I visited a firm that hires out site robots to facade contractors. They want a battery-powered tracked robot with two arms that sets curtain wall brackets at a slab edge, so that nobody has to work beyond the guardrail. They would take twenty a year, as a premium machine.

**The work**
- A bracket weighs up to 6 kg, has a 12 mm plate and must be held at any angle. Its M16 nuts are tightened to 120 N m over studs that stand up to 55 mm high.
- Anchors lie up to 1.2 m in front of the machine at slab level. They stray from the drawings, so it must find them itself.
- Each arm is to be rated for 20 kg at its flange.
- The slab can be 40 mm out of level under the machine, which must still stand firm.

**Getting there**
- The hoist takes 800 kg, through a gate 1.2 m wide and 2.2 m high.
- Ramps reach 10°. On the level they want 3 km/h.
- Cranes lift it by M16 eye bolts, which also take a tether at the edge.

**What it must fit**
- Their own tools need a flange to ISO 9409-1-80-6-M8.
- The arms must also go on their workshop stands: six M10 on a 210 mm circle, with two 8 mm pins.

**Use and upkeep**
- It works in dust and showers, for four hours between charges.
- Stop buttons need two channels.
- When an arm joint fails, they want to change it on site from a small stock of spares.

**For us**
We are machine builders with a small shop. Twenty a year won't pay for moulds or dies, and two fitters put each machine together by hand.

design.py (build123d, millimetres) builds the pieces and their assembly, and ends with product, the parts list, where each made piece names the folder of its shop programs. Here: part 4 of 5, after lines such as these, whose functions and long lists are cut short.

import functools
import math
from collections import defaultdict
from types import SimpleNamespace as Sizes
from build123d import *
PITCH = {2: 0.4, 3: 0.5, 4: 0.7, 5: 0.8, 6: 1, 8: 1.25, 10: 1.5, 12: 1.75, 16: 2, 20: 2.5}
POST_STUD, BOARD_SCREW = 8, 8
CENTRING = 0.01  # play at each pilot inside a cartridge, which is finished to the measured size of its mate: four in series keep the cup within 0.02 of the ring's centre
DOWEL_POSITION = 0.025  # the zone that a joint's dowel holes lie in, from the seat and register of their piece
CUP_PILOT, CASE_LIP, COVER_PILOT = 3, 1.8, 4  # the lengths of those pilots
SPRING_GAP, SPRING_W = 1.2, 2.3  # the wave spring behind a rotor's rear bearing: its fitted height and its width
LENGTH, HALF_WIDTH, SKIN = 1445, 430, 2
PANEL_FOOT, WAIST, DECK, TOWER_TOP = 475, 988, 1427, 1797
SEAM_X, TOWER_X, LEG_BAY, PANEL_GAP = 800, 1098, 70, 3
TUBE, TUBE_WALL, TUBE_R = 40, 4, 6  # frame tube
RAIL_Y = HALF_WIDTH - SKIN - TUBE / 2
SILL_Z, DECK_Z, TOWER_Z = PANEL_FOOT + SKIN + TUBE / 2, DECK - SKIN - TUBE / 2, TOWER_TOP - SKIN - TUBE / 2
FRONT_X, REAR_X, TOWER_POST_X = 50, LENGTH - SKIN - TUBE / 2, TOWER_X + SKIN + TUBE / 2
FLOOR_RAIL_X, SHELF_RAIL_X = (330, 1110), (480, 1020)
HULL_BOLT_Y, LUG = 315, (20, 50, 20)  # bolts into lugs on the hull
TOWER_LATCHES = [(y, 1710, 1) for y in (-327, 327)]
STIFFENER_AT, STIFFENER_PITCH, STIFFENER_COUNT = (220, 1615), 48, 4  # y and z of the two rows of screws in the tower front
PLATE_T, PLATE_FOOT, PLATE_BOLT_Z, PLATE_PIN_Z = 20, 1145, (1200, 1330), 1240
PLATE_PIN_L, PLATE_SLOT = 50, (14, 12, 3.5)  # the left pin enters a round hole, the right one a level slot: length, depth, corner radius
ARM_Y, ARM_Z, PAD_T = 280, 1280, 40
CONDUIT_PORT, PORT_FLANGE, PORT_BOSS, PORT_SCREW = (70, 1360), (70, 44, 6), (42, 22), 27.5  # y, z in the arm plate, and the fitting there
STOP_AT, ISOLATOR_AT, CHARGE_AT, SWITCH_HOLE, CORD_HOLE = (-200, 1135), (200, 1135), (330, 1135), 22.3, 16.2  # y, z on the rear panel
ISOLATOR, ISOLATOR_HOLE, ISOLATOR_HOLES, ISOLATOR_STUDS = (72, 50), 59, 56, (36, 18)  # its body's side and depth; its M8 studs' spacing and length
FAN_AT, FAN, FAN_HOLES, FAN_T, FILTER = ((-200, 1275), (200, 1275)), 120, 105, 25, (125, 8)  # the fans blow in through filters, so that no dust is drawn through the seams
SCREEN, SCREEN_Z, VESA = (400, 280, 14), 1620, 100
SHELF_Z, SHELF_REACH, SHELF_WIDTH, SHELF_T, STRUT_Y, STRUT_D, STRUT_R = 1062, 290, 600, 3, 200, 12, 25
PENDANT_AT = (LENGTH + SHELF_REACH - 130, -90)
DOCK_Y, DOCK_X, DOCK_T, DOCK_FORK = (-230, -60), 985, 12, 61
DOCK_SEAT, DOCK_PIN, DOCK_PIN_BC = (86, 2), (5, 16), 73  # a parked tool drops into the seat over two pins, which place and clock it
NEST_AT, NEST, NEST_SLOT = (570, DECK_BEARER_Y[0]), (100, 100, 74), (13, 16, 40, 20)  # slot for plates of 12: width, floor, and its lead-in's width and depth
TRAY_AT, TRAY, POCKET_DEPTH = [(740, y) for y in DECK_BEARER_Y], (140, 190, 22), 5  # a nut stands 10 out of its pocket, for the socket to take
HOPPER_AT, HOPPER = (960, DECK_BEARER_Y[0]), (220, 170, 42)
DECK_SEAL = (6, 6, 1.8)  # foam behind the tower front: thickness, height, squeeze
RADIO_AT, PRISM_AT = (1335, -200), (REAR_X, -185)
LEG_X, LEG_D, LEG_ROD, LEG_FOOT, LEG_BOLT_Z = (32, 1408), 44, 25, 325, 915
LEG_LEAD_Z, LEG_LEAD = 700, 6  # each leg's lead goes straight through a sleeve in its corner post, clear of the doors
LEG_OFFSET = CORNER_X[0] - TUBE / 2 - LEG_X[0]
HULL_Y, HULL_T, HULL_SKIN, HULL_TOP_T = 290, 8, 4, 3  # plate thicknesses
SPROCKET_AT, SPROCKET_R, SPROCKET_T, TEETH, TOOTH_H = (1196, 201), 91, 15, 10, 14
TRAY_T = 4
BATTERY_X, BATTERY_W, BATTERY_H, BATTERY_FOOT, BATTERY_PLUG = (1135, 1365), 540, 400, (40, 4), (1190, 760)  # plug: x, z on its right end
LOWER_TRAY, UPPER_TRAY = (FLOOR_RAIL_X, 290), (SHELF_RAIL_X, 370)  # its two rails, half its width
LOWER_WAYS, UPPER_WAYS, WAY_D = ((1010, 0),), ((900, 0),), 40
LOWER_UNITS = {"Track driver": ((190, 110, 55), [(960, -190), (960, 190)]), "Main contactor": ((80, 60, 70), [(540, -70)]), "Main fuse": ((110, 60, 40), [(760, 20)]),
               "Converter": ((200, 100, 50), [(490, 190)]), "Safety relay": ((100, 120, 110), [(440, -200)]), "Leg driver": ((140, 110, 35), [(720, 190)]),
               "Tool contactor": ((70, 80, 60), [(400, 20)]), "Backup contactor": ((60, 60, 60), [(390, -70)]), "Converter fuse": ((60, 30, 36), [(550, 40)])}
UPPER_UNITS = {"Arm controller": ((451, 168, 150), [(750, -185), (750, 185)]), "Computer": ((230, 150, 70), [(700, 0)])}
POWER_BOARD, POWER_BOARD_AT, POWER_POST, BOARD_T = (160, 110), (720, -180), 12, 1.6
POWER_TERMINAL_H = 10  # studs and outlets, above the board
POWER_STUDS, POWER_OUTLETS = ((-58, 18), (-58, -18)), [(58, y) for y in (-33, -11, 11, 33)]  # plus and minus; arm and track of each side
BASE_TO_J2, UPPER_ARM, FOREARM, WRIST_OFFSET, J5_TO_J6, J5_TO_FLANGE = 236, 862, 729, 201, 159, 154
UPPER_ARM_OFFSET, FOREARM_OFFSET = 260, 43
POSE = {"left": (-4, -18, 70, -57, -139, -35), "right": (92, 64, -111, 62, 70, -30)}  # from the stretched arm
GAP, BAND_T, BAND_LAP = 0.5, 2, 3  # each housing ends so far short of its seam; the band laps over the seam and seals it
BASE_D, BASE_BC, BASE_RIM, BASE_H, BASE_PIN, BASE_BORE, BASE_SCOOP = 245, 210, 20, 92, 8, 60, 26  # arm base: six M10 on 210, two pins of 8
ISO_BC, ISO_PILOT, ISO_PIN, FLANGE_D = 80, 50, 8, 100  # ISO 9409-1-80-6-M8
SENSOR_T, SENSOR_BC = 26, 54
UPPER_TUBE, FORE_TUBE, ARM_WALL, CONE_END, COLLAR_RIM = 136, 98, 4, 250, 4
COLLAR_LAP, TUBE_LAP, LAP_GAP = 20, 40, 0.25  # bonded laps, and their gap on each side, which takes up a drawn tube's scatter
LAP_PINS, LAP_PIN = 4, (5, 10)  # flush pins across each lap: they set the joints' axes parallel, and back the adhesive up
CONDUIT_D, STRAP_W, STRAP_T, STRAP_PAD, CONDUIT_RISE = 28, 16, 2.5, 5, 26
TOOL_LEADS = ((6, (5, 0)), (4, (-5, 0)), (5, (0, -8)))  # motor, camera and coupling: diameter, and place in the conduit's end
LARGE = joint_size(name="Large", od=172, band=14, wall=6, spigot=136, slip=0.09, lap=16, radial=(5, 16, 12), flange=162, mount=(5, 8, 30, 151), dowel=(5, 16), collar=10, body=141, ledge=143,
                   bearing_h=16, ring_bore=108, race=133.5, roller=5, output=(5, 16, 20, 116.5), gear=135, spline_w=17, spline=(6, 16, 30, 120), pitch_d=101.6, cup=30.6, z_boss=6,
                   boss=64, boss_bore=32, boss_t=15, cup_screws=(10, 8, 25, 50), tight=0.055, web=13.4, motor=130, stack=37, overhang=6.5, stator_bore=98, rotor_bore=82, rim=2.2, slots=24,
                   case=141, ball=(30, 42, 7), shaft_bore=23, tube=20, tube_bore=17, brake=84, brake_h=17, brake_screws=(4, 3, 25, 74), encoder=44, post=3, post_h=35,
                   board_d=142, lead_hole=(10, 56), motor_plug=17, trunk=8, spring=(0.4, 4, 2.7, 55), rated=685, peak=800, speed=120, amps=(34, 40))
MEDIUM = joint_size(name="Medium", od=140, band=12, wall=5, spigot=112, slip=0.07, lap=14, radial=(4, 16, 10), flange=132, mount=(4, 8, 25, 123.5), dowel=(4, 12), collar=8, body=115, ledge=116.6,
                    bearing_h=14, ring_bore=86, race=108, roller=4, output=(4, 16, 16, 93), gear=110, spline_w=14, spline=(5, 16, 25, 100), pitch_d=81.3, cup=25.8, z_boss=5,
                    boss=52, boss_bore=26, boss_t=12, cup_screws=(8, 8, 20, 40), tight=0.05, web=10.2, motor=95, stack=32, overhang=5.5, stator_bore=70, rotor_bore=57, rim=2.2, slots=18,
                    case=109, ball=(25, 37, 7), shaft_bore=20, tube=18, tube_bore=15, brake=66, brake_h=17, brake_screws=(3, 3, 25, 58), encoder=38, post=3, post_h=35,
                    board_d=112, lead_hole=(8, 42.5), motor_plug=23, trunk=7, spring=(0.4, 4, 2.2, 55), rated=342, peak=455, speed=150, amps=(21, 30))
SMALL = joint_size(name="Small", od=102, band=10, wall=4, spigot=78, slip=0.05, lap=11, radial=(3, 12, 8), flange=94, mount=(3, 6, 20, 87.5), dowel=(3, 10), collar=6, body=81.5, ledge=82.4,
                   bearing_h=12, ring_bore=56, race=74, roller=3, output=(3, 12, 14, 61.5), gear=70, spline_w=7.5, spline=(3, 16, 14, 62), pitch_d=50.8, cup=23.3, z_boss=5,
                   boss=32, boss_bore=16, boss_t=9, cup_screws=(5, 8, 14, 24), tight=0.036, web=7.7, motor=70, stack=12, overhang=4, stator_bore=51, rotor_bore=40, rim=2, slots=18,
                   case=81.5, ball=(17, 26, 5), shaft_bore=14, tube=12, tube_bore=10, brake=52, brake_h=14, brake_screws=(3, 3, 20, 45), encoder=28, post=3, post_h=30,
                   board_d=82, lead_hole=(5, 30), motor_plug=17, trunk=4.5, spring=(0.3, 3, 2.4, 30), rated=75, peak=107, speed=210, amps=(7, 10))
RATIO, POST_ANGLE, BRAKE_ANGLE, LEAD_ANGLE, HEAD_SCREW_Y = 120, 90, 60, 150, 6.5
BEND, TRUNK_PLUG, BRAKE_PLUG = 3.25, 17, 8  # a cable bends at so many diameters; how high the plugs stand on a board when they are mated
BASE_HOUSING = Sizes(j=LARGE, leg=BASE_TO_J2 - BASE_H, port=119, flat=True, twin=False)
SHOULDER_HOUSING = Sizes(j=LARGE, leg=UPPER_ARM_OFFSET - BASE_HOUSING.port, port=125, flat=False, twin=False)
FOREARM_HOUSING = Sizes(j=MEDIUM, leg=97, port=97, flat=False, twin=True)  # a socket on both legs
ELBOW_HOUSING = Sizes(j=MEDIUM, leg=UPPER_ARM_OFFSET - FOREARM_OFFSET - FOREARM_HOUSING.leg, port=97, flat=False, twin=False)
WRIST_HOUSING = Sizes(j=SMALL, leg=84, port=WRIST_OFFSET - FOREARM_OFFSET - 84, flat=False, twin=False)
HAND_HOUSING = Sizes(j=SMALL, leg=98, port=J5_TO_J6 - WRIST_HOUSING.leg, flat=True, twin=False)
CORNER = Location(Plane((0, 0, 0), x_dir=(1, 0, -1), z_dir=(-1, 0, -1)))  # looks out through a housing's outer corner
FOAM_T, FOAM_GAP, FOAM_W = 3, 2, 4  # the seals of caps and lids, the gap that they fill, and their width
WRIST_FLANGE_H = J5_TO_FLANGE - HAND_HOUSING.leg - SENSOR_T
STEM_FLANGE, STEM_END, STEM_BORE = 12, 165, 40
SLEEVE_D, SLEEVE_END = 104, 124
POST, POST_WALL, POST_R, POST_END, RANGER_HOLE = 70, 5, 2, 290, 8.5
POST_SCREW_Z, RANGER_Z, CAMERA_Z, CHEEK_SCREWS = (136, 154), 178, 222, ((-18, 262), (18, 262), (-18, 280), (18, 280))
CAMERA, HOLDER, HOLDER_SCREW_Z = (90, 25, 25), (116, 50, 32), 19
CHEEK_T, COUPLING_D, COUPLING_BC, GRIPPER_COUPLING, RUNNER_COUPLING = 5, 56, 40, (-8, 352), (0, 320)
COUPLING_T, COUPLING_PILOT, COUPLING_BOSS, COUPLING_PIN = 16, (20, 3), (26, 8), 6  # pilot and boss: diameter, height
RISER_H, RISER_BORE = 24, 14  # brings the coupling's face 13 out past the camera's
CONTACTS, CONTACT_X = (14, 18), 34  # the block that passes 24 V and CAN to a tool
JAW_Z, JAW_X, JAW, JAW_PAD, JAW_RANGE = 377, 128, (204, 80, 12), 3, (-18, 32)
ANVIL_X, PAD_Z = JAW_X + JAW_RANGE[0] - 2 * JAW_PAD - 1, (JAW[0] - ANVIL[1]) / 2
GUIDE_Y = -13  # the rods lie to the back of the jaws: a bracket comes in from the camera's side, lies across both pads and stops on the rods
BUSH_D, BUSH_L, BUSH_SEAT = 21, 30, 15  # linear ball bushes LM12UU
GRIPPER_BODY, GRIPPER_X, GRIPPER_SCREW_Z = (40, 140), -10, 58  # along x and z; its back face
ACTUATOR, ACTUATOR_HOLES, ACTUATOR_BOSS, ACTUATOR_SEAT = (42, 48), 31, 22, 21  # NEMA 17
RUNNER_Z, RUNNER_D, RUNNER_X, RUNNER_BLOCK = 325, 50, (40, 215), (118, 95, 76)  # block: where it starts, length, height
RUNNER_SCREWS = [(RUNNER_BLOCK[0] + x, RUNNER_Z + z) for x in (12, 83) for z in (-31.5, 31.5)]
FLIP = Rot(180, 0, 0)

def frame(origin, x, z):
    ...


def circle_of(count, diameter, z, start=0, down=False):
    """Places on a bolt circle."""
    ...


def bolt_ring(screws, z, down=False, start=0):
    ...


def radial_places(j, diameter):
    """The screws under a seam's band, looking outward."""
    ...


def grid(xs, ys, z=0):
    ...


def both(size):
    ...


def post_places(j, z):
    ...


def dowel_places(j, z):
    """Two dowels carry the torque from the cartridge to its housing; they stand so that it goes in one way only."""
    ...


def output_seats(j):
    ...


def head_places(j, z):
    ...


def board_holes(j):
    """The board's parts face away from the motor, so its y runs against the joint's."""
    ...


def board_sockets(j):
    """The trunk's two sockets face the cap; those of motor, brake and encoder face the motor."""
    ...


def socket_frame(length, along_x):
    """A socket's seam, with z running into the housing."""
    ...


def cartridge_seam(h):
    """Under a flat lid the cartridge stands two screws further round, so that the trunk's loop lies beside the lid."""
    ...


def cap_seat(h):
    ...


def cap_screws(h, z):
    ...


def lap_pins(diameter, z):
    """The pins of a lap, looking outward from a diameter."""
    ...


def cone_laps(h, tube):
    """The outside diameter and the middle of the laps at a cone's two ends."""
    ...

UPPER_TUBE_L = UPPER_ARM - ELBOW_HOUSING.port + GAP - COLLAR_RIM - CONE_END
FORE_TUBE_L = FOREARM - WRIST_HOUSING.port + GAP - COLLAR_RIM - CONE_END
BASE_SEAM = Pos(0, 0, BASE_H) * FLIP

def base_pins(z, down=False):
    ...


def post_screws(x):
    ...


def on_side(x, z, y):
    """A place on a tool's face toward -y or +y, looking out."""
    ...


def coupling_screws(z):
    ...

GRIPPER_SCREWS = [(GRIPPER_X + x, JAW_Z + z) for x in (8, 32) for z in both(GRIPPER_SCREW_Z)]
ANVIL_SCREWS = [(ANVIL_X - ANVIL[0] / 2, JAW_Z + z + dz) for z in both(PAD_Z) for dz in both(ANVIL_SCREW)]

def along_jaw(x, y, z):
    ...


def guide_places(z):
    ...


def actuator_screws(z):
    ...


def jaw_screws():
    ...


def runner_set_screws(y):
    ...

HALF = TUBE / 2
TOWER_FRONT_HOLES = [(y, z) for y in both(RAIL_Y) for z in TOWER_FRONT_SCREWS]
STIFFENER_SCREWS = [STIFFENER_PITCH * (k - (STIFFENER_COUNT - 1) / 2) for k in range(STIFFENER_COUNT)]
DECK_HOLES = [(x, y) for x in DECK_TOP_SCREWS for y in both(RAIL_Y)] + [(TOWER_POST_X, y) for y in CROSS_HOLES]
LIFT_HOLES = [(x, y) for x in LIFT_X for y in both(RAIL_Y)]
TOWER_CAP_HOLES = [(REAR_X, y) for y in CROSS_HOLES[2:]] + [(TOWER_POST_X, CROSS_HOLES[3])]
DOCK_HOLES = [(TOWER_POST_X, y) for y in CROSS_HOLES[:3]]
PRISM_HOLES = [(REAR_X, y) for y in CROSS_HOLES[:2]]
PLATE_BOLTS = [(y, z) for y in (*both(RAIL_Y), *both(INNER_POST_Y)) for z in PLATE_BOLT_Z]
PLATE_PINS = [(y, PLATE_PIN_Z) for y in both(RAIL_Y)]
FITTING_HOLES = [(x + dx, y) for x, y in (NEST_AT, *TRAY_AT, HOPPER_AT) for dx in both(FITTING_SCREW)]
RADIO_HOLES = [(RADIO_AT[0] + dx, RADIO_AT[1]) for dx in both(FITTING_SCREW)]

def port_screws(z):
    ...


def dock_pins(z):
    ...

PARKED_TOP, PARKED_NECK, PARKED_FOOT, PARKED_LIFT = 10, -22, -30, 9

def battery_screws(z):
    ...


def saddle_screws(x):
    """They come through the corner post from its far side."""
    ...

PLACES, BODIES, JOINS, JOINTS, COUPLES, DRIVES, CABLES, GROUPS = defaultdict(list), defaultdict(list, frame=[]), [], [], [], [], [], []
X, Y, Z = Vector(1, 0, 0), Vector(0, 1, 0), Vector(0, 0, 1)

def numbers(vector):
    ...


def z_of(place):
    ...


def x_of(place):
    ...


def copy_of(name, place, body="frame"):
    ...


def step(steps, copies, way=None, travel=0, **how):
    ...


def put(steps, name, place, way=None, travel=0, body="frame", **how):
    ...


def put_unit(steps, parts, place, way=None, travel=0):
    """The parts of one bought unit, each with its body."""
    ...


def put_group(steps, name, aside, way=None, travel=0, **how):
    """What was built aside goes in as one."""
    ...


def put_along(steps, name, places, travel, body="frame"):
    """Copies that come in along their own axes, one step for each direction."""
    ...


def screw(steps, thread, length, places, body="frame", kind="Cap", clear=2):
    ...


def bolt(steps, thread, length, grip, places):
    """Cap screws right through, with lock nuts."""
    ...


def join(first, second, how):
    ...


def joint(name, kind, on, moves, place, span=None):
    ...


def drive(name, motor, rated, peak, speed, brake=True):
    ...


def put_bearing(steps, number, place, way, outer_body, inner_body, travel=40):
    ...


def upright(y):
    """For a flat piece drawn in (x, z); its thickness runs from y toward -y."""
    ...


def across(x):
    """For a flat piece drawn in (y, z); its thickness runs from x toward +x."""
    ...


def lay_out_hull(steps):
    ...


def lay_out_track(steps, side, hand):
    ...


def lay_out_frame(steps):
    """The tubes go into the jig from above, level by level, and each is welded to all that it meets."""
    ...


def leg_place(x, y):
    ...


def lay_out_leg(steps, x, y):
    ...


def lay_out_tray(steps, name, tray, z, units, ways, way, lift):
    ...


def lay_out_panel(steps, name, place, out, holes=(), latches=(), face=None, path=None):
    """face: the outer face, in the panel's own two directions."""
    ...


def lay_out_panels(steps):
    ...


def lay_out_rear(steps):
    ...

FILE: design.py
def lay_out_top(steps):
    deck = put(steps, "Deck", Pos(0, 0, DECK - SKIN), Z, 60)
    screw(steps, 4, 8, [Pos(*spot, DECK) for spot in DECK_HOLES], kind="Button")
    screw(steps, 16, 20, [Pos(*spot, DECK) for spot in LIFT_HOLES], kind="Set")
    for name, spot in (("Bracket nest", NEST_AT), *[("Nut tray", spot) for spot in TRAY_AT], ("Bolt hopper", HOPPER_AT)):
        put(steps, name, Pos(*spot, DECK), Z, 90)
    screw(steps, 4, 20, [Pos(*spot, DECK + 10) for spot in FITTING_HOLES])
    join(put(steps, "Deck seal", Pos(TOWER_X + SKIN - DECK_SEAL[2], 0, DECK), Z, 20), deck, "glue")
    lay_out_panel(steps, "Tower front", across(TOWER_X), -X, TOWER_FRONT_HOLES, TOWER_LATCHES, path=[[-20, 0, 0], [0, 0, 400]])
    for y in both(STIFFENER_AT[0]):
        place = across(TOWER_X + SKIN) * Pos(y, STIFFENER_AT[1]) * FLIP
        put(steps, "Tower stiffener", place, X, 60)
        screw(steps, 4, 8, [place * hole for hole in grid([0], STIFFENER_SCREWS, SKIN)], kind="Button")
    aside = []
    roof = put(aside, "Tower cap", Pos(0, 0, TOWER_TOP - SKIN))
    join(put(aside, "Radio gasket", Pos(*RADIO_AT, TOWER_TOP), Z, 10), roof, "glue")
    put(aside, "Radio", Pos(*RADIO_AT, TOWER_TOP), Z, 30)
    screw(aside, 4, 8, [Pos(*spot, TOWER_TOP - SKIN) * FLIP for spot in RADIO_HOLES], kind="Button")
    put_group(steps, "tower cap with radio", aside, Z, 60)
    screw(steps, 4, 8, [Pos(*spot, TOWER_TOP) for spot in TOWER_CAP_HOLES], kind="Button")
    put(steps, "Prism", Pos(*PRISM_AT, TOWER_TOP), Z, 60)
    screw(steps, 4, 16, [Pos(*spot, TOWER_TOP + 6) for spot in PRISM_HOLES])
    aside = []
    dock = put(aside, "Tool dock", Pos(0, 0, TOWER_TOP))
    for pin in put_along(aside, "Dock pin", dock_pins(TOWER_TOP), 20):
        join(pin, dock, "press")
    put_group(steps, "tool dock with pins", aside, Z, 60)
    screw(steps, 4, 20, [Pos(*spot, TOWER_TOP + DOCK_T) for spot in DOCK_HOLES])
    for name, y in zip(("Parked gripper", "Parked driver"), DOCK_Y):
        join(put(steps, name, Pos(DOCK_X, y, TOWER_TOP + DOCK_T - DOCK_SEAT[1]), path=[[0, 0, PARKED_LIFT], [-100, 0, 0]]), dock, "rests")


# ---------------------------------------------------------------- arms
BEARING_NUMBER = {"Large": 6806, "Medium": 6805, "Small": 6803}


def lay_out_cartridge(name, j, seam, socket, body, output):
    """One joint's drive, built aside. seam turns with its housing's body, socket with the output's."""
    steps, front, size, spin, number = [], z_of(seam), j.name, f"{name} rotor", BEARING_NUMBER[j.name]
    case = put(steps, f"{size} motor case", seam, body=body)
    first = put_bearing(steps, number, seam * Pos(0, 0, j.z_web), -front, body, spin, 60)
    shaft = put(steps, f"{size} rotor shaft", seam, -front, 100, spin)
    stack, _, magnets = put_unit(steps, [(f"{size} stator", body), (f"{size} windings", body), (f"{size} rotor", spin)], seam, -front, 90)
    second = put_bearing(steps, number, seam * Pos(0, 0, j.z_rear), -front, body, spin)
    put(steps, f"{size} wave spring", seam * Pos(0, 0, j.z_rear - SPRING_GAP), -front, 40, body)
    cover = put(steps, f"{size} motor cover", seam, -front, 45, body)
    put_along(steps, f"Board post M{j.post}x{j.post_h}", [seam * place for place in post_places(j, j.z_rim)], 14, body)
    _, disc = put_unit(steps, [(f"{size} brake", body), (f"{size} brake disc", spin)], seam, -front, 45)
    screw(steps, j.brake_screws[0], j.brake_screws[2], [seam * place for place in bolt_ring(j.brake_screws, j.z_brake, True, BRAKE_ANGLE)], body)
    ring = put(steps, f"{size} motor encoder ring", seam, -front, 25, spin)
    bush = put(steps, f"{size} tube bush", seam, -front, 25, spin)
    gear = [copy_of(f"{size} circular spline", seam, body), copy_of(f"{size} flexspline", socket, output), copy_of(f"{size} wave generator", seam, spin)]
    step(steps, gear, front, 45)
    screw(steps, j.spline[0], j.spline[2], [seam * place for place in bolt_ring(j.spline, j.z_spline)], body)
    race = copy_of(f"{size} output bearing outer ring", seam, body)
    step(steps, [race, copy_of(f"{size} output bearing inner ring", socket, output)], front, 30)
    seal = put(steps, f"{size} output seal", seam, front, 15, body)
    aside = []
    flange = put(aside, f"{size} output flange", socket, body=output)
    tube = put(aside, f"{size} cable tube", socket, front, 160, output)
    put_group(steps, f"{name} output flange with cable tube", aside, front, 160)
    screw(steps, j.output[0], j.output[2], [socket * place for place in output_seats(j)], output)
    screw(steps, j.cup_screws[0], j.cup_screws[2], [socket * place for place in bolt_ring(j.cup_screws, j.lap)], output)
    slow = put(steps, f"{size} output encoder ring", socket, -front, 20, output)
    put(steps, f"{size} encoder head", seam, -front, 25, body)
    screw(steps, 2, 14, [seam * place for place in head_places(j, j.z_brake - 10)], body)
    board = seam * Pos(0, 0, j.z_board) * FLIP
    put(steps, f"{size} driver board", board, -front, 20, body)
    screw(steps, j.post, BOARD_SCREW, [board * place for place in board_holes(j)], body)
    for pair in ((first[1], shaft), (second[1], shaft), (disc, shaft), (gear[2], shaft), (bush, shaft), (tube, flange), (seal, race)):
        join(*pair, "press")
    for pair in ((stack, case), (magnets, shaft), (ring, shaft), (slow, tube), (first[0], case)):
        join(*pair, "glue")
    return steps, [stack, magnets], gear


def arm_frames(side, angles):
    """The base's face and the six links, each with z along its own axis."""
    square = Rot(0, 90, 0) * Rot(0, 0, 180)
    frames = [frame((FRONT_X - HALF - PLATE_T - PAD_T, side * ARM_Y, ARM_Z), Z, -X)]
    for reach, angle in zip((Pos(), Pos(0, 0, BASE_TO_J2) * square, Pos(UPPER_ARM, 0, 0), Pos(FOREARM, 0, 0), Pos(0, 0, WRIST_OFFSET) * square, Pos(0, 0, J5_TO_J6) * square), angles):
        frames.append(frames[-1] * reach * Rot(0, 0, angle))
    return frames


def lay_out_arm(steps, side, hand):
    f = arm_frames(side, POSE[hand])
    links = ["frame", *[f"{hand} {link}" for link in ("shoulder", "upper arm", "forearm", "wrist 1", "wrist 2", "flange")]]
    base, shoulder = f[1] * frame((0, 0, BASE_TO_J2), X, -Z), f[2] * frame((0, 0, UPPER_ARM_OFFSET), X, -Z)
    upper, lower = f[2] * frame((UPPER_ARM, 0, UPPER_ARM_OFFSET), -X, -Z), f[3] * Pos(0, 0, FOREARM_OFFSET)
    wrist_1, wrist_2, wrist_3 = f[3] * frame((FOREARM, 0, FOREARM_OFFSET), -X, Z), f[4] * frame((0, 0, WRIST_OFFSET), -Z, X), f[5] * frame((0, 0, J5_TO_J6), -Z, X)
    wrist_flange = f[6] * Pos(0, 0, HAND_HOUSING.leg)
    modules = []

    def port(place, h):
        return place * socket_frame(h.port, True)

    def close(j, socket, body):
        screw(steps, j.radial[0], j.radial[2], [socket * place for place in radial_places(j, j.radial_seat)], body, "Countersunk", 22)
        put(steps, f"{j.name} band", socket * Pos(0, 0, GAP - BAND_LAP), body=body, in_place="wound")

    def elbow_group(name, cover, h, place, body, way, axis=None, socket=None, output=None):
        aside = []
        shell = put(aside, name, place, body=body)
        if axis:
            title, seam, j = f"{hand} J{axis}", place * cartridge_seam(h), h.j
            cartridge, motor, gear = lay_out_cartridge(title, j, seam, socket, body, output)
            for pin in put_along(aside, "Hardened dowel {}x{}".format(*j.dowel), [seam * seat for seat in dowel_places(j, j.z_ledge - j.dowel[1] / 2)], 40, body):
                join(pin, shell, "press")
            put_group(aside, f"{title} cartridge", cartridge, z_of(seam), 160)
            screw(aside, j.mount[0], j.mount[2], [seam * seat for seat in bolt_ring(j.mount, j.mount_seat)], body)
            turn = seam * Pos(0, 0, -j.bearing_h / 2)
            limit = 160 if axis == 3 else 360  # kept by the controller. J3's own drive turns 360 each way, but past 160 the wrist meets the shoulder
            turn = frame(turn.position, x_of(f[axis]), z_of(f[axis]))
            joint(title, "hinge", links[axis - 1], links[axis], turn, [end - POSE[hand][axis - 1] for end in both(limit)])
            joint(f"{title} rotor", "hinge", body, f"{title} rotor", frame((seam * Pos(0, 0, j.z_stack)).position, x_of(f[axis]), z_of(f[axis])))
            COUPLES.append({"follows": f"{title} rotor", "drive": title, "ratio": RATIO if body == links[axis] else -RATIO, "between": [gear[2], gear[1]], "unit": True})
            drive(title, motor, j.rated, j.peak, j.speed)
            modules.append(Sizes(h=h, j=j, place=place, seam=seam, body=body, output=output))
        hatch = place * CORNER
        if h.flat:
            foam = put(aside, f"{cover} gasket", hatch * Pos(0, 0, cap_seat(h)), z_of(hatch), 10, body)
        else:
            foam = put(aside, f"{cover} seal", hatch, body=body, in_place="wound")
        join(foam, shell, "glue")
        put(aside, cover, hatch, z_of(hatch), 60, body)
        screw(aside, 3, 8 if h.flat else 10, [hatch * seat for seat in cap_screws(h, cap_seat(h) + (FOAM_GAP if h.flat else 4))], body)
        put_group(steps, f"{hand} {name.lower()} {axis or 'with cap'}", aside, way, 60)

    def tube_group(name, line, diameter, length, first, last, h, next_h, body):
        aside, along = [], z_of(line)
        cone = put(aside, f"{name} cone", line, body=body)
        join(put(aside, f"{h.j.name} tube collar", first, -along, 40, body), cone, "glue")
        tube = put(aside, f"{name} tube", line * Pos(0, 0, CONE_END), along, TUBE_LAP + 10, body)
        join(tube, cone, "glue")
        join(put(aside, f"{next_h.j.name} tube collar", last, along, 40, body), tube, "glue")
        for (outside, z), host in zip((*cone_laps(h, diameter), (diameter, CONE_END + length - COLLAR_LAP / 2)), (cone, tube, tube)):
            for pin in put_along(aside, "Dowel pin {}x{}".format(*LAP_PIN), [line * seat * Pos(0, 0, -LAP_PIN[1] - 0.1) for seat in lap_pins(outside, z)], 14, body):
                join(pin, host, "press")
        put_group(steps, f"{hand} {name.lower()} tube with collars", aside, along, 60)
        close(h.j, first, body)

    aside = []
    pad = put(aside, "Base pad", f[0] * Pos(0, 0, -PAD_T))
    for pin in put_along(aside, "Dowel pin 8x20", [f[0] * place for place in base_pins(-10) + base_pins(10 - PAD_T, True)], 15):
        join(pin, pad, "press")
    put(aside, "Arm base", f[0], -X, 30)
    put_group(steps, f"{hand} arm base on its pad", aside, -X, 60)
    screw(steps, 10, 80, [f[0] * place for place in circle_of(6, BASE_BC, BASE_RIM)])
    elbow_group("Base housing", "Base lid", BASE_HOUSING, base, links[1], -X, 1, f[0] * BASE_SEAM, "frame")
    close(LARGE, f[0] * BASE_SEAM, "frame")
    elbow_group("Shoulder housing", "Shoulder cap", SHOULDER_HOUSING, shoulder, links[2], z_of(f[2]), 2, port(base, BASE_HOUSING), links[1])
    close(LARGE, port(base, BASE_HOUSING), links[1])
    upper_line, fore_line = f[2] * frame((0, 0, UPPER_ARM_OFFSET), Z, X), f[3] * frame((0, 0, FOREARM_OFFSET), Z, X)
    tube_group("Upper arm", upper_line, UPPER_TUBE, UPPER_TUBE_L, port(shoulder, SHOULDER_HOUSING), port(upper, ELBOW_HOUSING), SHOULDER_HOUSING, ELBOW_HOUSING, links[2])
    elbow_socket = lower * socket_frame(FOREARM_HOUSING.leg, False)
    elbow_group("Elbow housing", "Elbow cap", ELBOW_HOUSING, upper, links[2], x_of(f[2]), 3, elbow_socket, links[3])
    close(MEDIUM, port(upper, ELBOW_HOUSING), links[2])
    elbow_group("Forearm housing", "Elbow cap", FOREARM_HOUSING, lower, links[3], -z_of(f[3]))
    close(MEDIUM, elbow_socket, links[3])
    tube_group("Forearm", fore_line, FORE_TUBE, FORE_TUBE_L, port(lower, FOREARM_HOUSING), port(wrist_1, WRIST_HOUSING), FOREARM_HOUSING, WRIST_HOUSING, links[3])
    elbow_group("Wrist housing", "Wrist cap", WRIST_HOUSING, wrist_1, links[3], x_of(f[3]), 4, port(wrist_2, WRIST_HOUSING), links[4])
    close(SMALL, port(wrist_1, WRIST_HOUSING), links[3])
    elbow_group("Wrist housing", "Wrist cap", WRIST_HOUSING, wrist_2, links[4], z_of(f[4]), 5, port(wrist_3, HAND_HOUSING), links[5])
    close(SMALL, port(wrist_2, WRIST_HOUSING), links[4])
    elbow_group("Hand housing", "Hand lid", HAND_HOUSING, wrist_3, links[5], z_of(f[5]), 6, wrist_flange, links[6])
    close(SMALL, port(wrist_3, HAND_HOUSING), links[5])
    tool, aside = f[6] * Pos(0, 0, J5_TO_FLANGE), []
    put(aside, "Wrist flange", wrist_flange, body=links[6])
    sensor = put(aside, "Force sensor", tool, z_of(tool), 20, links[6])
    screw(aside, 5, 16, [wrist_flange * place for place in circle_of(6, SENSOR_BC, WRIST_FLANGE_H - 8, down=True)], links[6])
    put_group(steps, f"{hand} wrist flange with sensor", aside, z_of(tool), 40)
    close(SMALL, wrist_flange, links[6])
    head = lay_out_tool(steps, hand, tool, links[6])
    lines = {"base": (LARGE.od, f[0], "frame"), "upper arm": (UPPER_TUBE, upper_line, links[2]), "forearm": (FORE_TUBE, fore_line, links[3]), "flange": (FLANGE_D, tool, links[6])}
    eyes = []
    for limb, along, angle, swivel in STRAPS[hand]:
        diameter, line, body = lines[limb]
        place = line * Pos(0, 0, along) * Rot(0, 0, angle)
        eyes.append((body, place * Pos(diameter / 2 + CONDUIT_RISE, 0, 0) * Rot(swivel, 0, 0)))
        host = {"base": "Arm base", "upper arm": "Upper arm tube", "forearm": "Forearm tube", "flange": "Force sensor"}[limb]
        webbing = put(steps, f"Conduit strap {diameter}", place, body=body, in_place="wound")
        join(webbing, f"{host}-{len(PLACES[host])}", "tie")
        join(put(steps, "Conduit end" if limb == "flange" else "Conduit clip", eyes[-1][1], x_of(place), 20, body), webbing, "sew")
    return Sizes(frames=f, links=links, modules=modules, lower=lower, tool=tool, head=head, sensor=sensor, eyes=eyes)


def lay_out_tool(steps, hand, tool, body):
    out, half = z_of(tool), POST / 2
    join(put(steps, "Dowel pin 8x20", tool * circle_of(1, ISO_BC, -9, 30)[0], out, 15, body), f"Force sensor-{len(PLACES['Force sensor'])}", "press")
    put(steps, "Tool stem", tool, out, 30, body)
    screw(steps, 8, 20, [tool * place for place in circle_of(6, ISO_BC, STEM_FLANGE)], body)
    put(steps, "Tool sleeve", tool, out, 170, body)
    put(steps, "Tool post", tool * Pos(0, 0, SLEEVE_END), out, 60, body)
    screw(steps, 6, 12, [tool * place for place in post_screws(half)], body)
    ranger, holder, aside = tool * on_side(0, RANGER_Z, -half), tool * on_side(0, CAMERA_Z, -half), []
    put(steps, "Range sensor", ranger, z_of(ranger), 30, body)
    screw(steps, 3, 8, [ranger * place for place in grid(both(19), [0], 3)], body)
    put(aside, "Camera holder", holder, body=body)
    put(aside, "Depth camera", holder * Pos(0, 0, HOLDER[2] - CAMERA[2]), z_of(holder), 30, body)
    screw(aside, 3, 8, [holder * place * FLIP for place in grid(both(22.5), [0], 3.5)], body)
    put_group(steps, f"{hand} camera in its holder", aside, z_of(holder), 40)
    screw(steps, 4, 12, [holder * place for place in grid([0], both(HOLDER_SCREW_Z), 7)], body)
    head, aside = tool * Rot(0, 0, 180 * (hand == "left")), []
    if hand == "left":
        core, jaw = head * along_jaw(GRIPPER_X, 0, 0), head * along_jaw(JAW_X, 0, 0)
        block = put(aside, "Gripper body", core, body=body)
        seats = guide_places(GRIPPER_BODY[0] - BUSH_SEAT) + [seat * FLIP for seat in guide_places(BUSH_SEAT)]
        for bush in put_along(aside, "Guide bush", [core * seat for seat in seats], 30, body):
            join(bush, block, "glue")
        motor = [copy_of("Jaw actuator", core * Pos(GUIDE_Y, 0, 0), body), copy_of("Jaw actuator rod", jaw * Pos(GUIDE_Y, 0, 0), "jaw")]
        step(aside, motor, -z_of(core), 150)
        screw(aside, 3, 25, [core * place for place in actuator_screws(ACTUATOR_SEAT)], body)
        put_along(aside, "Guide rod", [jaw * place for place in guide_places(0)], 200, "jaw")
        plate = put(aside, "Gripper jaw", jaw, z_of(jaw), 20, "jaw")
        screw(aside, 6, 25, [jaw * place for place in jaw_screws()], "jaw")
        for y in both(PAD_Z):
            join(put(aside, "Jaw pad", jaw * Pos(0, y, -JAW_PAD), -z_of(jaw), 10, "jaw"), plate, "glue")
        joint("jaw", "slide", body, "jaw", core * Pos(GUIDE_Y, 0, GRIPPER_BODY[0] / 2), JAW_RANGE)
        drive("jaw", motor, 400, 500, 20, brake=False)
        plates, screws, coupling = "Gripper comb", GRIPPER_SCREWS, head * on_side(*GRIPPER_COUPLING, half + CHEEK_T) * Rot(0, 0, 180)
    else:
        spindle = head * frame((0, 0, RUNNER_Z), Y, X)
        block = spindle * Pos(0, 0, RUNNER_BLOCK[0])
        put(aside, "Runner block", block, body=body)
        motor = put_unit(aside, [("Nut runner", body), ("Runner spindle", "spindle")], spindle, -z_of(spindle), 170)
        screw(aside, 8, 12, [block * place for place in runner_set_screws(RUNNER_D / 2 + 12)], body, "Set")
        joint("spindle", "hinge", body, "spindle", spindle * Pos(0, 0, RUNNER_X[1] - 15))
        drive("spindle", motor, 10, 150, 1800, brake=False)
        plates, screws, coupling = "Runner cheek", RUNNER_SCREWS, head * on_side(*RUNNER_COUPLING, -half - CHEEK_T)
    for way in (-1, 1):
        plate = head * upright(way * half + CHEEK_T * (way > 0))
        put(aside, plates, plate, Plane(head).y_dir * way, 30, body)
        screw(aside, 5, 16, [head * on_side(x, z, way * (half + CHEEK_T)) for x, z in screws], body)
    if hand == "left":
        for way, face in ((way, head * along_jaw(ANVIL_X, 0, way * PAD_Z)) for way in (-1, 1)):
            anvil = put(aside, "Gripper anvil", face, out * way, 50, body)
            join(put(aside, "Jaw pad", face, out * way, 50, body), anvil, "glue")
        screw(aside, 5, 16, [head * on_side(x, z, y) for x, z in ANVIL_SCREWS for y in both(half + CHEEK_T)], body)
    put(aside, "Coupling riser", coupling, z_of(coupling), 30, body)
    put(aside, "Tool coupling", coupling * Pos(0, 0, RISER_H), z_of(coupling), 30, body)
    screw(aside, 4, 40, [coupling * place for place in coupling_screws(RISER_H + 11.5)], body)
    put_group(steps, f"{hand} tool head", aside, out, 60)
    screw(steps, 5, 10, [head * on_side(x, z, y) for x, z in CHEEK_SCREWS for y in both(half + CHEEK_T)], body)
    return head


# limb, how far along it, where the clip stands round it, and how far the clip is swivelled
STRAPS = {"left": [("base", 78, 0, 105), ("upper arm", 265, -145, 25), ("upper arm", 735, -140, 35), ("forearm", 275, 0, -45), ("forearm", 550, 10, -45), ("flange", -14, 110, 90)],
          "right": [("base", 78, 0, -105), ("upper arm", 300, -80, 0), ("upper arm", 660, 75, -65), ("forearm", 310, -155, -55), ("forearm", 600, 170, 25), ("flange", -14, 110, 65)]}


def lay_out():
    """Places every copy, and gives the order of assembly and the two arms."""
    steps, aside = [], []
    lay_out_hull(steps)
    for side, hand in ((-1, "left"), (1, "right")):
        lay_out_track(steps, side, hand)
    lay_out_frame(aside)
    legs = [(x, y) for x in LEG_X for y in both(RAIL_Y)]
    for place in (leg_place(*spot) for spot in legs):
        put(aside, "Leg saddle", place, -x_of(place), 60)
        screw(aside, 10, 55, [place * seat for seat in saddle_screws(LEG_OFFSET + TUBE)])
    put_group(steps, "welded frame with saddles", aside, Z, 200)
    screw(steps, 10, 60, grid(FLOOR_RAIL_X, both(HULL_BOLT_Y), SILL_Z + HALF))
    for spot in legs:
        lay_out_leg(steps, *spot)
    put(steps, "Battery", Pos(0, 0, SILL_Z + HALF), X, 400)
    screw(steps, 8, 16, battery_screws(SILL_Z + HALF + BATTERY_FOOT[1]))
    lay_out_tray(steps, "Lower tray", LOWER_TRAY, SILL_Z, LOWER_UNITS, LOWER_WAYS, -X, 12)
    lay_out_tray(steps, "Upper tray", UPPER_TRAY, WAIST, UPPER_UNITS, UPPER_WAYS, X, TUBE + 12)
    pins = put_along(steps, f"Dowel pin {BASE_PIN}x{PLATE_PIN_L}", [frame((FRONT_X + HALF, y, z), Y, -X) for y, z in PLATE_PINS], 45)
    for k, pin in enumerate(pins, 1):
        join(pin, f"Front post-{k}", "press")
    put(steps, "Arm plate", across(FRONT_X - HALF - PLATE_T), -X, 60)
    bolt(steps, 10, 75, PLATE_T + TUBE, [frame((FRONT_X - HALF - PLATE_T, y, z), Y, -X) for y, z in PLATE_BOLTS])
    for y in both(CONDUIT_PORT[0]):
        port = frame((FRONT_X - HALF - PLATE_T, y, CONDUIT_PORT[1]), Y, -X)
        put(steps, "Conduit flange", port, -X, 30)
        screw(steps, 5, 16, [port * place for place in port_screws(PORT_FLANGE[2])])
    lay_out_panels(steps)
    lay_out_rear(steps)
    lay_out_top(steps)
    arms = {hand: lay_out_arm(steps, side, hand) for side, hand in ((-1, "left"), (1, "right"))}
    return GROUPS + steps, arms


def copies(name, piece):
    return [place * piece for place in PLACES[name]]


# ================================================================ cables
RED, DARK, GREY, ORANGE = "red rubber", "black rubber", "grey rubber", "orange rubber"
AISLE = 1110  # the cables from the rear go down here, between the upper tray and the battery

# Between its clips, the points that each conduit hangs through. It is corrugated, so that it bends at two diameters, and is drawn smooth
# The joints' ranges are the bare arm's. From the pose as drawn the loops give 125 degrees each way at J1 and J2, and 80 at each wrist joint, all at once;
# these are locked into each arm controller's safety board as its joint limits when the conduit is strapped on
CONDUIT = {"left": [[(-110, -125, 1370)], [(-80, -540, 1290), (-80, -535, 1195), (-230, -415, 1115), (-350, -395, 1220), (-405, -370, 1375)], [(-720, -175, 1375)],
                    [(-1050, -120, 1310), (-1035, -215, 1255), (-1040, -310, 1330), (-1095, -295, 1415)], [],
                    [(-1560, -410, 1355), (-1590, -390, 1235), (-1580, -480, 1160), (-1600, -580, 1205)]],
           "right": [[(-110, 125, 1370)], [(-70, 420, 1330), (-55, 470, 1160), (-70, 580, 1090), (-100, 640, 1210), (-130, 545, 1350), (-205, 510, 1455)], [(-455, 640, 1715)],
                     [(-710, 465, 1795), (-690, 345, 1630), (-635, 195, 1600), (-650, 120, 1755)], [(-985, 285, 1820)],
                     [(-1085, 270, 1440), (-1120, 350, 1320), (-1150, 490, 1330), (-1215, 590, 1450)]]}
# From the conduit's end through the orange sleeve to a tool's motor, its camera and its coupling
PLUG_Y = CAMERA[2] / 2 - POST / 2 - HOLDER[2]
MOTOR_LEAD = {"left": [(12, 40, 55), (39, 20, 100), (39, 20, 170), (45, 20, 230), (45, 1, 300), (45, 1, JAW_Z - ACTUATOR[0] / 2)],
              "right": [(12, 40, 55), (39, 20, 100), (39, 20, 140), (85, 0, 170), (85, 0, RUNNER_Z - 115)]}
CAMERA_LEAD = [(27, 33, 50), (42, 10, 85), (42, 10, 170), (88, PLUG_Y, 190), (88, PLUG_Y, CAMERA_Z), (CAMERA[0] / 2, PLUG_Y, CAMERA_Z)]
CONTACT_Y = -POST / 2 - CHEEK_T - RISER_H - COUPLING_T / 2
COUPLING_LEAD = {hand: [(36, 31, 37), (44, -3, 66), (44, -3, 245), (49, CONTACT_Y, 275), (x + CONTACT_X + 3, CONTACT_Y, 295), (x + CONTACT_X + 3, CONTACT_Y, z - CONTACTS[1] / 2)]
                 for hand, x, z in (("left", -GRIPPER_COUPLING[0], GRIPPER_COUPLING[1]), ("right", *RUNNER_COUPLING))}


def lay(diameter, finish, through):
    CABLES.append({"d": diameter, "finish": finish, "through": [[body, numbers(spot), numbers(way.normalized())] for body, spot, way in through]})


def hang(diameter, finish, points):
    """A cable that hangs freely through its points: body, place, and a direction where it is held."""
    through = []
    for k, (body, spot, *way) in enumerate(points):
        if not way:
            before, after = spot - points[k - 1][1], points[k + 1][1] - spot
            way = [before.normalized() * after.length + after.normalized() * before.length]
        through.append((body, spot, way[0]))
    lay(diameter, finish, through)


def wire(diameter, finish, corners):
    """A cable that is laid from corner to corner, each a body and a place, and takes each corner in an arc."""
    radius, ways = BEND * diameter, [(b[1] - a[1]).normalized() for a, b in zip(corners, corners[1:])]
    through = [(*corners[0], ways[0])]
    for (body, spot), before, after in zip(corners[1:], ways, ways[1:]):
        turn = math.acos(min(1, before.dot(after)))
        if turn < 0.01:
            through.append((body, spot, before))
            continue
        inward, start, parts = (after - before * math.cos(turn)).normalized(), spot - before * radius * math.tan(turn / 2), math.ceil(turn / 0.53)
        for angle in (turn * k / parts for k in range(parts + 1)):
            through.append((body, start + (before * math.sin(angle) + inward * (1 - math.cos(angle))) * radius, before * math.cos(angle) + inward * math.sin(angle)))
    through.append((*corners[-1], ways[-1]))
    lay(diameter, finish, [point for point, last in zip(through, [None, *through]) if not last or (point[1] - last[1]).length > 0.5])


def on(body, place, *spots):
    return [(body, (place * Pos(spot)).position) for spot in spots]


def fixed(*spots):
    return on("frame", Pos(), *spots)


def terminal(name, across_it, diameter, lane, which=0):
    """The way from a unit's terminal back, and up or down to a lane's height."""
    units, top = (LOWER_UNITS, SILL_Z) if name in LOWER_UNITS else (UPPER_UNITS, WAIST)
    (long, _, tall), (x, y) = units[name][0], units[name][1][which]
    x, y, z = x + long / 2 - 2, y + across_it, top + HALF + TRAY_T + tall - 16
    return fixed((x, y, z), *([(x + 4 * diameter, y, z), (x + 4 * diameter, y, lane)] if lane else []))


def lay_cabinet_cables():
    def link(diameter, finish, lane, first, second):
        """Each end is a unit with its terminal, or the corners from that end on."""
        first, second = (terminal(*end[:2], diameter, lane, *end[2:]) if isinstance(end, tuple) else end for end in (first, second))
        wire(diameter, finish, first + second[::-1])

    def board(spot, lane):
        x, y = POWER_BOARD_AT[0] + spot[0], POWER_BOARD_AT[1] + spot[1]
        return fixed((x, y, SILL_Z + HALF + TRAY_T + POWER_POST + BOARD_T + POWER_TERMINAL_H), (x, y, lane))

    def battery(way, x, lane):
        plug, y, z = BATTERY_PLUG[0] + 13 * way, BATTERY_W / 2 + 25, BATTERY_PLUG[1]
        return fixed((plug, y, z), (plug, y + 50 + 7 * way, z), (x, y + 50 + 7 * way, z), (x, y + 50 + 7 * way, lane))

    def rear(spot, dy, x, lane, deep=47):
        y, z = spot[0] + dy, spot[1]
        return fixed((LENGTH - deep, y, z), (x, y, z), (x, y, lane))

    def isolator(way, lane):
        return rear(ISOLATOR_AT, way * ISOLATOR_STUDS[0] / 2, AISLE, lane, SKIN + ISOLATOR[1] + ISOLATOR_STUDS[1])

    def upper(name, across_it, x, lane, which=0):
        """From a unit on the upper tray back, and down."""
        (_, first), = terminal(name, across_it, 0, 0, which)
        return fixed(first, (x, first.Y, first.Z), (x, first.Y, lane))

    link(10, RED, 640, battery(1, 1080, 640), ("Main fuse", 13))
    link(10, DARK, 660, battery(-1, 1060, 660), board(POWER_STUDS[1], 660))
    link(10, RED, 700, ("Main fuse", -12), isolator(-1, 700))
    link(6, RED, 778, ("Main fuse", 0), rear(CHARGE_AT, -8, AISLE, 778))
    link(6, DARK, 800, board((POWER_STUDS[1][0] - 9, POWER_STUDS[1][1]), 800), rear(CHARGE_AT, 8, AISLE, 800))
    link(10, RED, 730, isolator(1, 730), ("Main contactor", 13))
    link(10, RED, 645, ("Main contactor", -13), board(POWER_STUDS[0], 645))
    link(7, RED, 655, ("Main contactor", 2), ("Converter fuse", -5))
    link(5, RED, 660, ("Converter fuse", 5), ("Converter", -24))
    link(5, DARK, 680, board((POWER_STUDS[1][0] + 9, POWER_STUDS[1][1]), 680), ("Converter", -16))
    link(8, GREY, 790, ("Converter", -7), ("Backup contactor", 0))
    link(8, GREY, 640, ("Backup contactor", 12), ("Tool contactor", -19))
    link(4, GREY, 740, ("Converter", 0), ("Safety relay", 29))
    link(4, ORANGE, 695, ("Safety relay", 48), ("Tool contactor", -30))
    link(4, ORANGE, 665, ("Safety relay", 54), ("Backup contactor", -12))
    link(8, GREY, 770, ("Tool contactor", 9), ("Leg driver", -22))
    link(4, GREY, 680, ("Safety relay", 12), ("Main contactor", -4.5))
    link(5, ORANGE, 945, rear(STOP_AT, -12, AISLE, 945), ("Safety relay", -24))
    link(5, ORANGE, 748, ("Leg driver", -30), ("Safety relay", 24))
    link(5, GREY, 835, upper("Computer", 0, UPPER_WAYS[0][0] - 8, 835), ("Safety relay", -6))
    link(6, GREY, 810, ("Converter", 7), upper("Computer", -7, UPPER_WAYS[0][0], 810))
    link(5, GREY, 825, upper("Computer", 7, UPPER_WAYS[0][0], 825), ("Leg driver", -14))
    link(5, GREY, 610, ("Leg driver", -8), ("Track driver", 30, 1))
    link(5, GREY, 715, ("Track driver", 24, 1), ("Track driver", -28, 0))
    link(7, DARK, 1330, ("Computer", -15), fixed((LENGTH, 0, SCREEN_Z), (1300, 0, SCREEN_Z), (1300, 0, 1330)))
    link(6, DARK, 1310, ("Computer", -24), fixed((*RADIO_AT, TOWER_TOP), (*RADIO_AT, 1310)))
    pendant = fixed((1560, PENDANT_AT[1] + 150, SHELF_Z + 20), (1560, 100, SHELF_Z + 20), (1560, 100, STOP_AT[1]), (1490, 0, STOP_AT[1]), (AISLE, 0, STOP_AT[1]), (AISLE, 0, 815))
    link(6, DARK, 815, ("Safety relay", -12), pendant)
    hook = Pos(DOCK_X, DOCK_Y[0], TOWER_TOP + DOCK_T - DOCK_SEAT[1])
    wire(5, DARK, on("frame", hook, (0, -42, PARKED_NECK - 3.5), (0, -72, PARKED_NECK - 3.5), (0, -72, -110), (0, -32, -110)))  # the parked gripper's own lead, from its coupling plate
    for which, side in enumerate((-1, 1)):
        lane = 845 + 12 * which
        link(10, ORANGE, lane, board(POWER_OUTLETS[2 * which], lane), upper("Arm controller", 0, 1075, lane, which))
        link(10, ORANGE, lane - 170, board(POWER_OUTLETS[2 * which + 1], lane - 170), ("Track driver", 8 * side, which))
        link(5, ORANGE, lane + 25, ("Safety relay", (-18, 0)[which]), upper("Arm controller", 15 * side, 1075, lane + 25, which))
        link(4, ORANGE, lane - 90, ("Safety relay", (-31, 6)[which]), ("Track driver", 18 * side, which))
        link(6, GREY, 1200, ("Computer", 42 * side), ("Arm controller", -40 * side, which))
        fan = fixed((LENGTH - SKIN - FAN_T, FAN_AT[which][0], FAN_AT[which][1]), (1300, FAN_AT[which][0], FAN_AT[which][1]), (AISLE, FAN_AT[which][0] + 50 * side, FAN_AT[which][1]))
        link(4, GREY, lane + 50, ("Converter", 16 + 8 * which), fan + fixed((AISLE, FAN_AT[which][0] + 50 * side, lane + 50)))
        mouth = (FRONT_X - HALF, CONDUIT_PORT[0] * side), CONDUIT_PORT[1]
        link(7, DARK, mouth[1] + 5, ("Computer", 33 * side), fixed((*mouth[0], mouth[1] + 5), (200, mouth[0][1], mouth[1] + 5)))
        power = fixed((*mouth[0], mouth[1] - 5), (150, mouth[0][1], mouth[1] - 5), (150, mouth[0][1], lane + 75))
        link(7, GREY, lane + 75, ("Tool contactor", 5 * side - 7), power)
        for diameter, across_it, dx, dy in ((9, -6, -5, 6), (5, -16, 7, 5)):
            x, motor_y = LOWER_WAYS[0][0] + dx, side * (HULL_Y - 216 + 2 * dx * (dx > 0) - 5)
            motor = fixed((SPROCKET_AT[0], motor_y, SPROCKET_AT[1] + 48), (SPROCKET_AT[0], motor_y, 400 + 2 * dx), (x, dy * side, 400 + 2 * dx), (x, dy * side, 645 + dx))
            link(diameter, ORANGE, 645 + dx, ("Track driver", across_it * side, which), motor)
        for start, clear, turn, across_it, level in ((LEG_X[0] + LEG_D / 2, 150, 260, 8 * which, lane - 130), (LEG_X[1] - LEG_D / 2, 1290, 1080, 16 + 8 * which, lane - 105)):
            y = side * RAIL_Y
            link(LEG_LEAD, DARK, level, ("Leg driver", across_it), fixed((start, y, LEG_LEAD_Z), (clear, y, LEG_LEAD_Z), (turn, y, level)))


def trunk_through(module):
    """From a board's outer socket round into the cable tube, and on to the joint's output."""
    j, x = module.j, board_sockets(module.j)["through"][0]
    top = j.z_board - BOARD_T - TRUNK_PLUG
    return (on(module.body, module.seam, (x, 0, top), (x, 0, top + x / 2), (0, 0, top + x / 2), (0, 0, j.z_board)) + on(module.output, module.seam, (0, 0, j.lap + 2)))


def trunk_aside(module):
    """From a board's inner socket round the board's edge to the middle of the housing's other leg."""
    j, h = module.j, module.h
    x, y, top = (cartridge_seam(h) * Pos(board_sockets(j)["aside"][0], 0, j.z_board - BOARD_T - TRUNK_PLUG)).position
    radius, end = BEND * j.trunk, h.port - j.lap - 3
    low = top - radius
    climb = math.acos(max(0, 1 + low / (2.05 * radius)))
    crest = max(end - radius * math.tan(climb / 2), x + 2 * radius)
    return on(module.body, module.place, (x, y, top), (x, y, low), (crest + low / math.tan(climb), 0, low), (crest, 0, 0), (end, 0, 0))


def lay_arm_cables(which, hand, arm):
    side, (j1, j2, j3, j4, j5, j6), flange = 2 * which - 1, arm.modules, arm.links[6]
    supply = terminal("Arm controller", 35 * side, LARGE.trunk, ARM_Z, which) + fixed((400, side * ARM_Y, ARM_Z))
    wire(LARGE.trunk, GREY, supply + trunk_through(j1)[::-1])
    wire(LARGE.trunk, GREY, trunk_aside(j1) + trunk_through(j2)[::-1])
    wire(MEDIUM.trunk, GREY, trunk_aside(j2)[:-1] + trunk_aside(j3)[-2::-1])
    wire(SMALL.trunk, GREY, trunk_through(j3) + on(arm.links[3], arm.lower, (0, 0, 0)) + trunk_aside(j4)[::-1])
    wire(SMALL.trunk, GREY, trunk_through(j4) + trunk_aside(j5)[::-1])
    wire(SMALL.trunk, GREY, trunk_through(j5) + trunk_aside(j6)[::-1])
    wire(SMALL.trunk, GREY, trunk_through(j6) + on(flange, arm.tool, (0, 0, 3 - SENSOR_T)))
    wire(4, DARK, on(flange, arm.tool, (0, 0, -6), (0, 0, RANGER_Z), (0, -POST / 2, RANGER_Z)))
    for module in arm.modules:
        j = module.j
        (mx, my), (_, by), (ex, _) = ((x, -y) for x, y in (board_sockets(j)[name] for name in ("motor", "brake", "encoder")))
        wire(j.lead_hole[0] - 1.5, ORANGE, on(module.body, module.seam, (mx, my, j.z_stack_back - j.overhang), (mx, my, j.z_board + j.motor_plug)))
        wire(2.5, RED, on(module.body, module.seam, (0, -j.brake / 2, j.z_brake + 4), (0, by, j.z_brake + 4), (0, by, j.z_board + BRAKE_PLUG)))
        wire(2, GREY, on(module.body, module.seam, (j.encoder / 2 + 12.8, 0, j.z_brake - 1.5), (ex, 0, j.z_brake - 1.5), (ex, 0, j.z_board + 4.5)))
    points = [("frame", Vector(x, side * CONDUIT_PORT[0], CONDUIT_PORT[1]), -X) for x in (FRONT_X - HALF, FRONT_X - HALF - PLATE_T - PORT_BOSS[1])]
    for free, (body, eye) in zip(CONDUIT[hand], arm.eyes):
        points += [(points[-1][0] if 2 * n < len(free) else body, Vector(spot)) for n, spot in enumerate(free)]
        points.append((body, eye.position, z_of(eye)))
    hang(CONDUIT_D, DARK, points + [(flange, (eye * Pos(0, 0, STRAP_W / 2)).position, z_of(eye))])
    for (diameter, aside), run, way in zip(TOOL_LEADS, (26, 34, 45), (MOTOR_LEAD[hand], CAMERA_LEAD, COUPLING_LEAD[hand])):
        wire(diameter, DARK, on(flange, eye, (*aside, STRAP_W / 2), (*aside, STRAP_W + run)) + on(flange, arm.tool, *way))


def lay_cables(arms):
    lay_cabinet_cables()
    for which, (hand, arm) in enumerate(arms.items()):
        lay_arm_cables(which, hand, arm)


def arms_to(pose):
    return {f"{hand} J{k + 1}": angle - POSE[hand][k] for hand, angles in pose.items() for k, angle in enumerate(angles)}


# ================================================================ what each piece is
ALUMINIUM, SHEET_ALUMINIUM, CAST_ALUMINIUM, STEEL, SHAFT_STEEL = "aluminium 6061-T6", "aluminium 5052-H32", "aluminium A356", "mild steel S235", "steel C45"
STRONG_ALUMINIUM, STRONG_STEEL, ALLOY_STEEL = "aluminium 7075-T6", "structural steel S355", "alloy steel 42CrMo4"
BLUE, BLACK, PANEL_GREY, ARM_GREY, CAP_BLUE, BRIGHT = "#101a66 paint", "black paint", "#c4c7ca paint", "#74787f paint", "#6fa8d2 plastic", "aluminium"


def made(material, finish, *names):
    return {name: {"folder": name.lower().replace(" ", "_"), "material": material, "finish": finish} for name in names}


def bought(what, material, finish, grams, threads=()):
    return {"bought": what, "material": material, "finish": finish, "grams": grams, **({"threads": list(threads)} if threads else {})}


def tapped(places, thread, depth, male=False, pitch=None):
    return [{"male": male, "d": thread, "pitch": pitch or PITCH[thread], "from": numbers(place.position), "to": numbers((place * Pos(0, 0, -depth)).position)} for place in places]


def cartridge_pieces(j, gear, gear_grams, motor, motor_grams, brake, brake_grams, bearing, bearing_grams):
    size = j.name
    gear = f"strain wave reducer, high-torque cup set {gear} with long boss, hollow wave generator with long hub, bore H7, {RATIO} to 1, {j.peak} N m peak"
    motor = f"frameless torque motor {j.motor} x {j.stack}, bore {j.rotor_bore}, {motor} N m at {j.amps[0]} A, 48 V, {j.speed * RATIO // 6} rpm, with a fitting shim in its air gap"
    brake = f"spring-applied brake, thin hollow type, {brake} N m, 48 V, {j.brake} x {j.brake_h}, long hub, bore H7"
    spring = "wave spring washer for a bearing of {}, {} thick, {} waves, {} high when free, {} N at {}".format(j.ball[1], *j.spring, SPRING_GAP)
    race = f"crossed roller bearing made to drawing, {j.ring_bore} x {j.flange} x {j.bearing_h}, rollers of {j.roller} on {j.race}, static {bearing} kN"
    return {
        **made(ALUMINIUM, BRIGHT, f"{size} motor case", f"{size} motor cover", f"{size} tube collar"),
        **made(ALLOY_STEEL, "blackened steel", f"{size} rotor shaft"),
        **made(SHAFT_STEEL, "blackened steel", f"{size} output flange"),
        **made("stainless steel 303", "stainless steel", f"{size} cable tube"),
        **made("FR4", "green", f"{size} driver board"),
        **made("rubber EPDM", "black rubber", f"{size} band"),
        f"{size} circular spline": bought(gear, "cast iron", "grey steel", gear_grams[0]),
        f"{size} flexspline": bought(gear, "alloy steel", "bright steel", gear_grams[1], tapped(bolt_ring(j.cup_screws, j.z_boss), j.cup_screws[0], j.boss_t)),
        f"{size} wave generator": bought(gear, "bearing steel", "bright steel", gear_grams[2]),
        f"{size} stator": bought(motor, "laminated silicon steel", "steel", motor_grams[0]),
        f"{size} windings": bought(motor, "copper, potted", "copper", motor_grams[1]),
        f"{size} rotor": bought(motor, "steel ring with neodymium magnets", "nickel", motor_grams[2]),
        f"{size} brake": bought(brake, STEEL, "zinc steel", brake_grams[0], tapped(head_places(j, j.z_brake), 2, 6)),
        f"{size} brake disc": bought(brake, "steel hub, disc with linings", "black linings", brake_grams[1]),
        f"{size} output bearing outer ring": bought(race, "bearing steel", "ground steel", bearing_grams[0]),
        f"{size} output bearing inner ring": bought(race, "bearing steel", "ground steel", bearing_grams[1], tapped(bolt_ring(j.output, 0), j.output[0], j.bearing_h - 2)),
        f"{size} output seal": bought(f"lip seal {j.ring_od:.1f} x {j.ring_od + 6:.1f} x 3.3, supplied with its bearing", "rubber NBR", "black rubber", round(j.ring_od / 25)),
        f"{size} motor encoder ring": bought(f"magnetic encoder ring {j.encoder}, bore {j.ball[0] - 1}, incremental", STEEL, "black steel", round(j.encoder / 2)),
        f"{size} output encoder ring": bought(f"magnetic encoder ring {j.encoder}, bore {j.tube}, absolute 19 bit", STEEL, "black steel", round(j.encoder * 0.7)),
        f"{size} encoder head": bought(f"twin magnetic encoder read head for rings of {j.encoder}, 5 V, with a turn counter that needs no battery", "PBT-GF30", "black plastic", 5),
        f"{size} wave spring": {**bought(spring, "spring steel", "blackened steel", round(j.ball[1] * j.spring[0] / 19, 1)), "flexible": True},
        f"{size} tube bush": bought(f"wrapped bush {j.tube} x {j.shaft_bore} x 10, PTFE lined", "bronze", "bronze", round(j.tube / 3)),
    }


def dowel_tolerances(j, seam, register, into):
    """A joint's dowel holes, from the face that the cartridge seats on and a register, given by diameter and level; into is the side of that face on which they lie."""
    def spot(diameter, z):
        return numbers((seam * circle_of(1, diameter, z, -180 / j.mount[1])[0]).position)

    return {"datums": [spot(j.mount[3], j.z_ledge), spot(*register)],
            "features": [{"at": numbers((seam * place).position), "size": "H7", "position": DOWEL_POSITION} for place in dowel_places(j, j.z_ledge + 2 * into)]}


def tolerances():
    housings = {"Base": BASE_HOUSING, "Shoulder": SHOULDER_HOUSING, "Elbow": ELBOW_HOUSING, "Wrist": WRIST_HOUSING, "Hand": HAND_HOUSING}
    return {**{f"{j.name} motor case": dowel_tolerances(j, Pos(), (j.gear + 5 - CENTRING, j.z_bearing + CASE_LIP / 2), 1) for j in (LARGE, MEDIUM, SMALL)},
            **{f"{name} housing": dowel_tolerances(h.j, cartridge_seam(h), (h.j.flange, h.j.z_race), -1) for name, h in housings.items()}}


def standard_pieces():
    pieces = {}
    for name in PLACES:
        kind, _, size = name.rpartition(" ")
        norm = {"Cap screw": "ISO4762", "Button screw": "ISO7380", "Countersunk screw": "ISO10642", "Hexagon screw": "ISO4017", "Set screw": "ISO4026", "Nut": "ISO4032",
                "Lock nut": "ISO10511", "Dowel pin": "ISO2338"}.get(kind)
        if norm and size[-1].isdigit():
            pieces[name] = {"bought": f"{norm} {size}"}
        elif kind == "Board post":
            thread, tall = map(int, size[1:].split("x"))
            pieces[name] = bought(f"male-female hexagon standoff M{thread} x {tall} + {POST_STUD}", "brass", "brass", round(tall * thread**2 / 48, 1),
                                  tapped([Pos()], thread, POST_STUD, True) + tapped([Pos(0, 0, tall)], thread, POST_STUD))
        elif kind == "Hardened dowel":
            diameter, length = map(int, size.split("x"))
            pieces[name] = bought(f"hardened dowel pin {diameter} m6 x {length}, steel, ISO 8734", "bearing steel", "ground steel", round(diameter**2 * length / 162, 1))
        elif kind.endswith("cap") and size == "seal":
            grams, length = {"Shoulder": (1.3, 515), "Elbow": (1, 420), "Wrist": (0.8, 305)}[kind.split()[0]]
            pieces[name] = bought(f"self-adhesive closed-cell foam tape {FOAM_T} x {FOAM_W}, {length} long", "foam", "black foam", grams)
        elif kind == "Conduit strap":
            pieces[name] = bought(f"hook-and-loop conduit strap of webbing for a limb of {size}", "fabric", "black fabric", 20)
        elif name.startswith("Bearing"):
            number = name.split()[1]
            pieces[name] = bought("thin section bearing 30 x 42 x 7, radial, sealed", "bearing steel", "ground steel", 12) if number == "6806" else {"bought": f"BEARING {number}"}
    return pieces
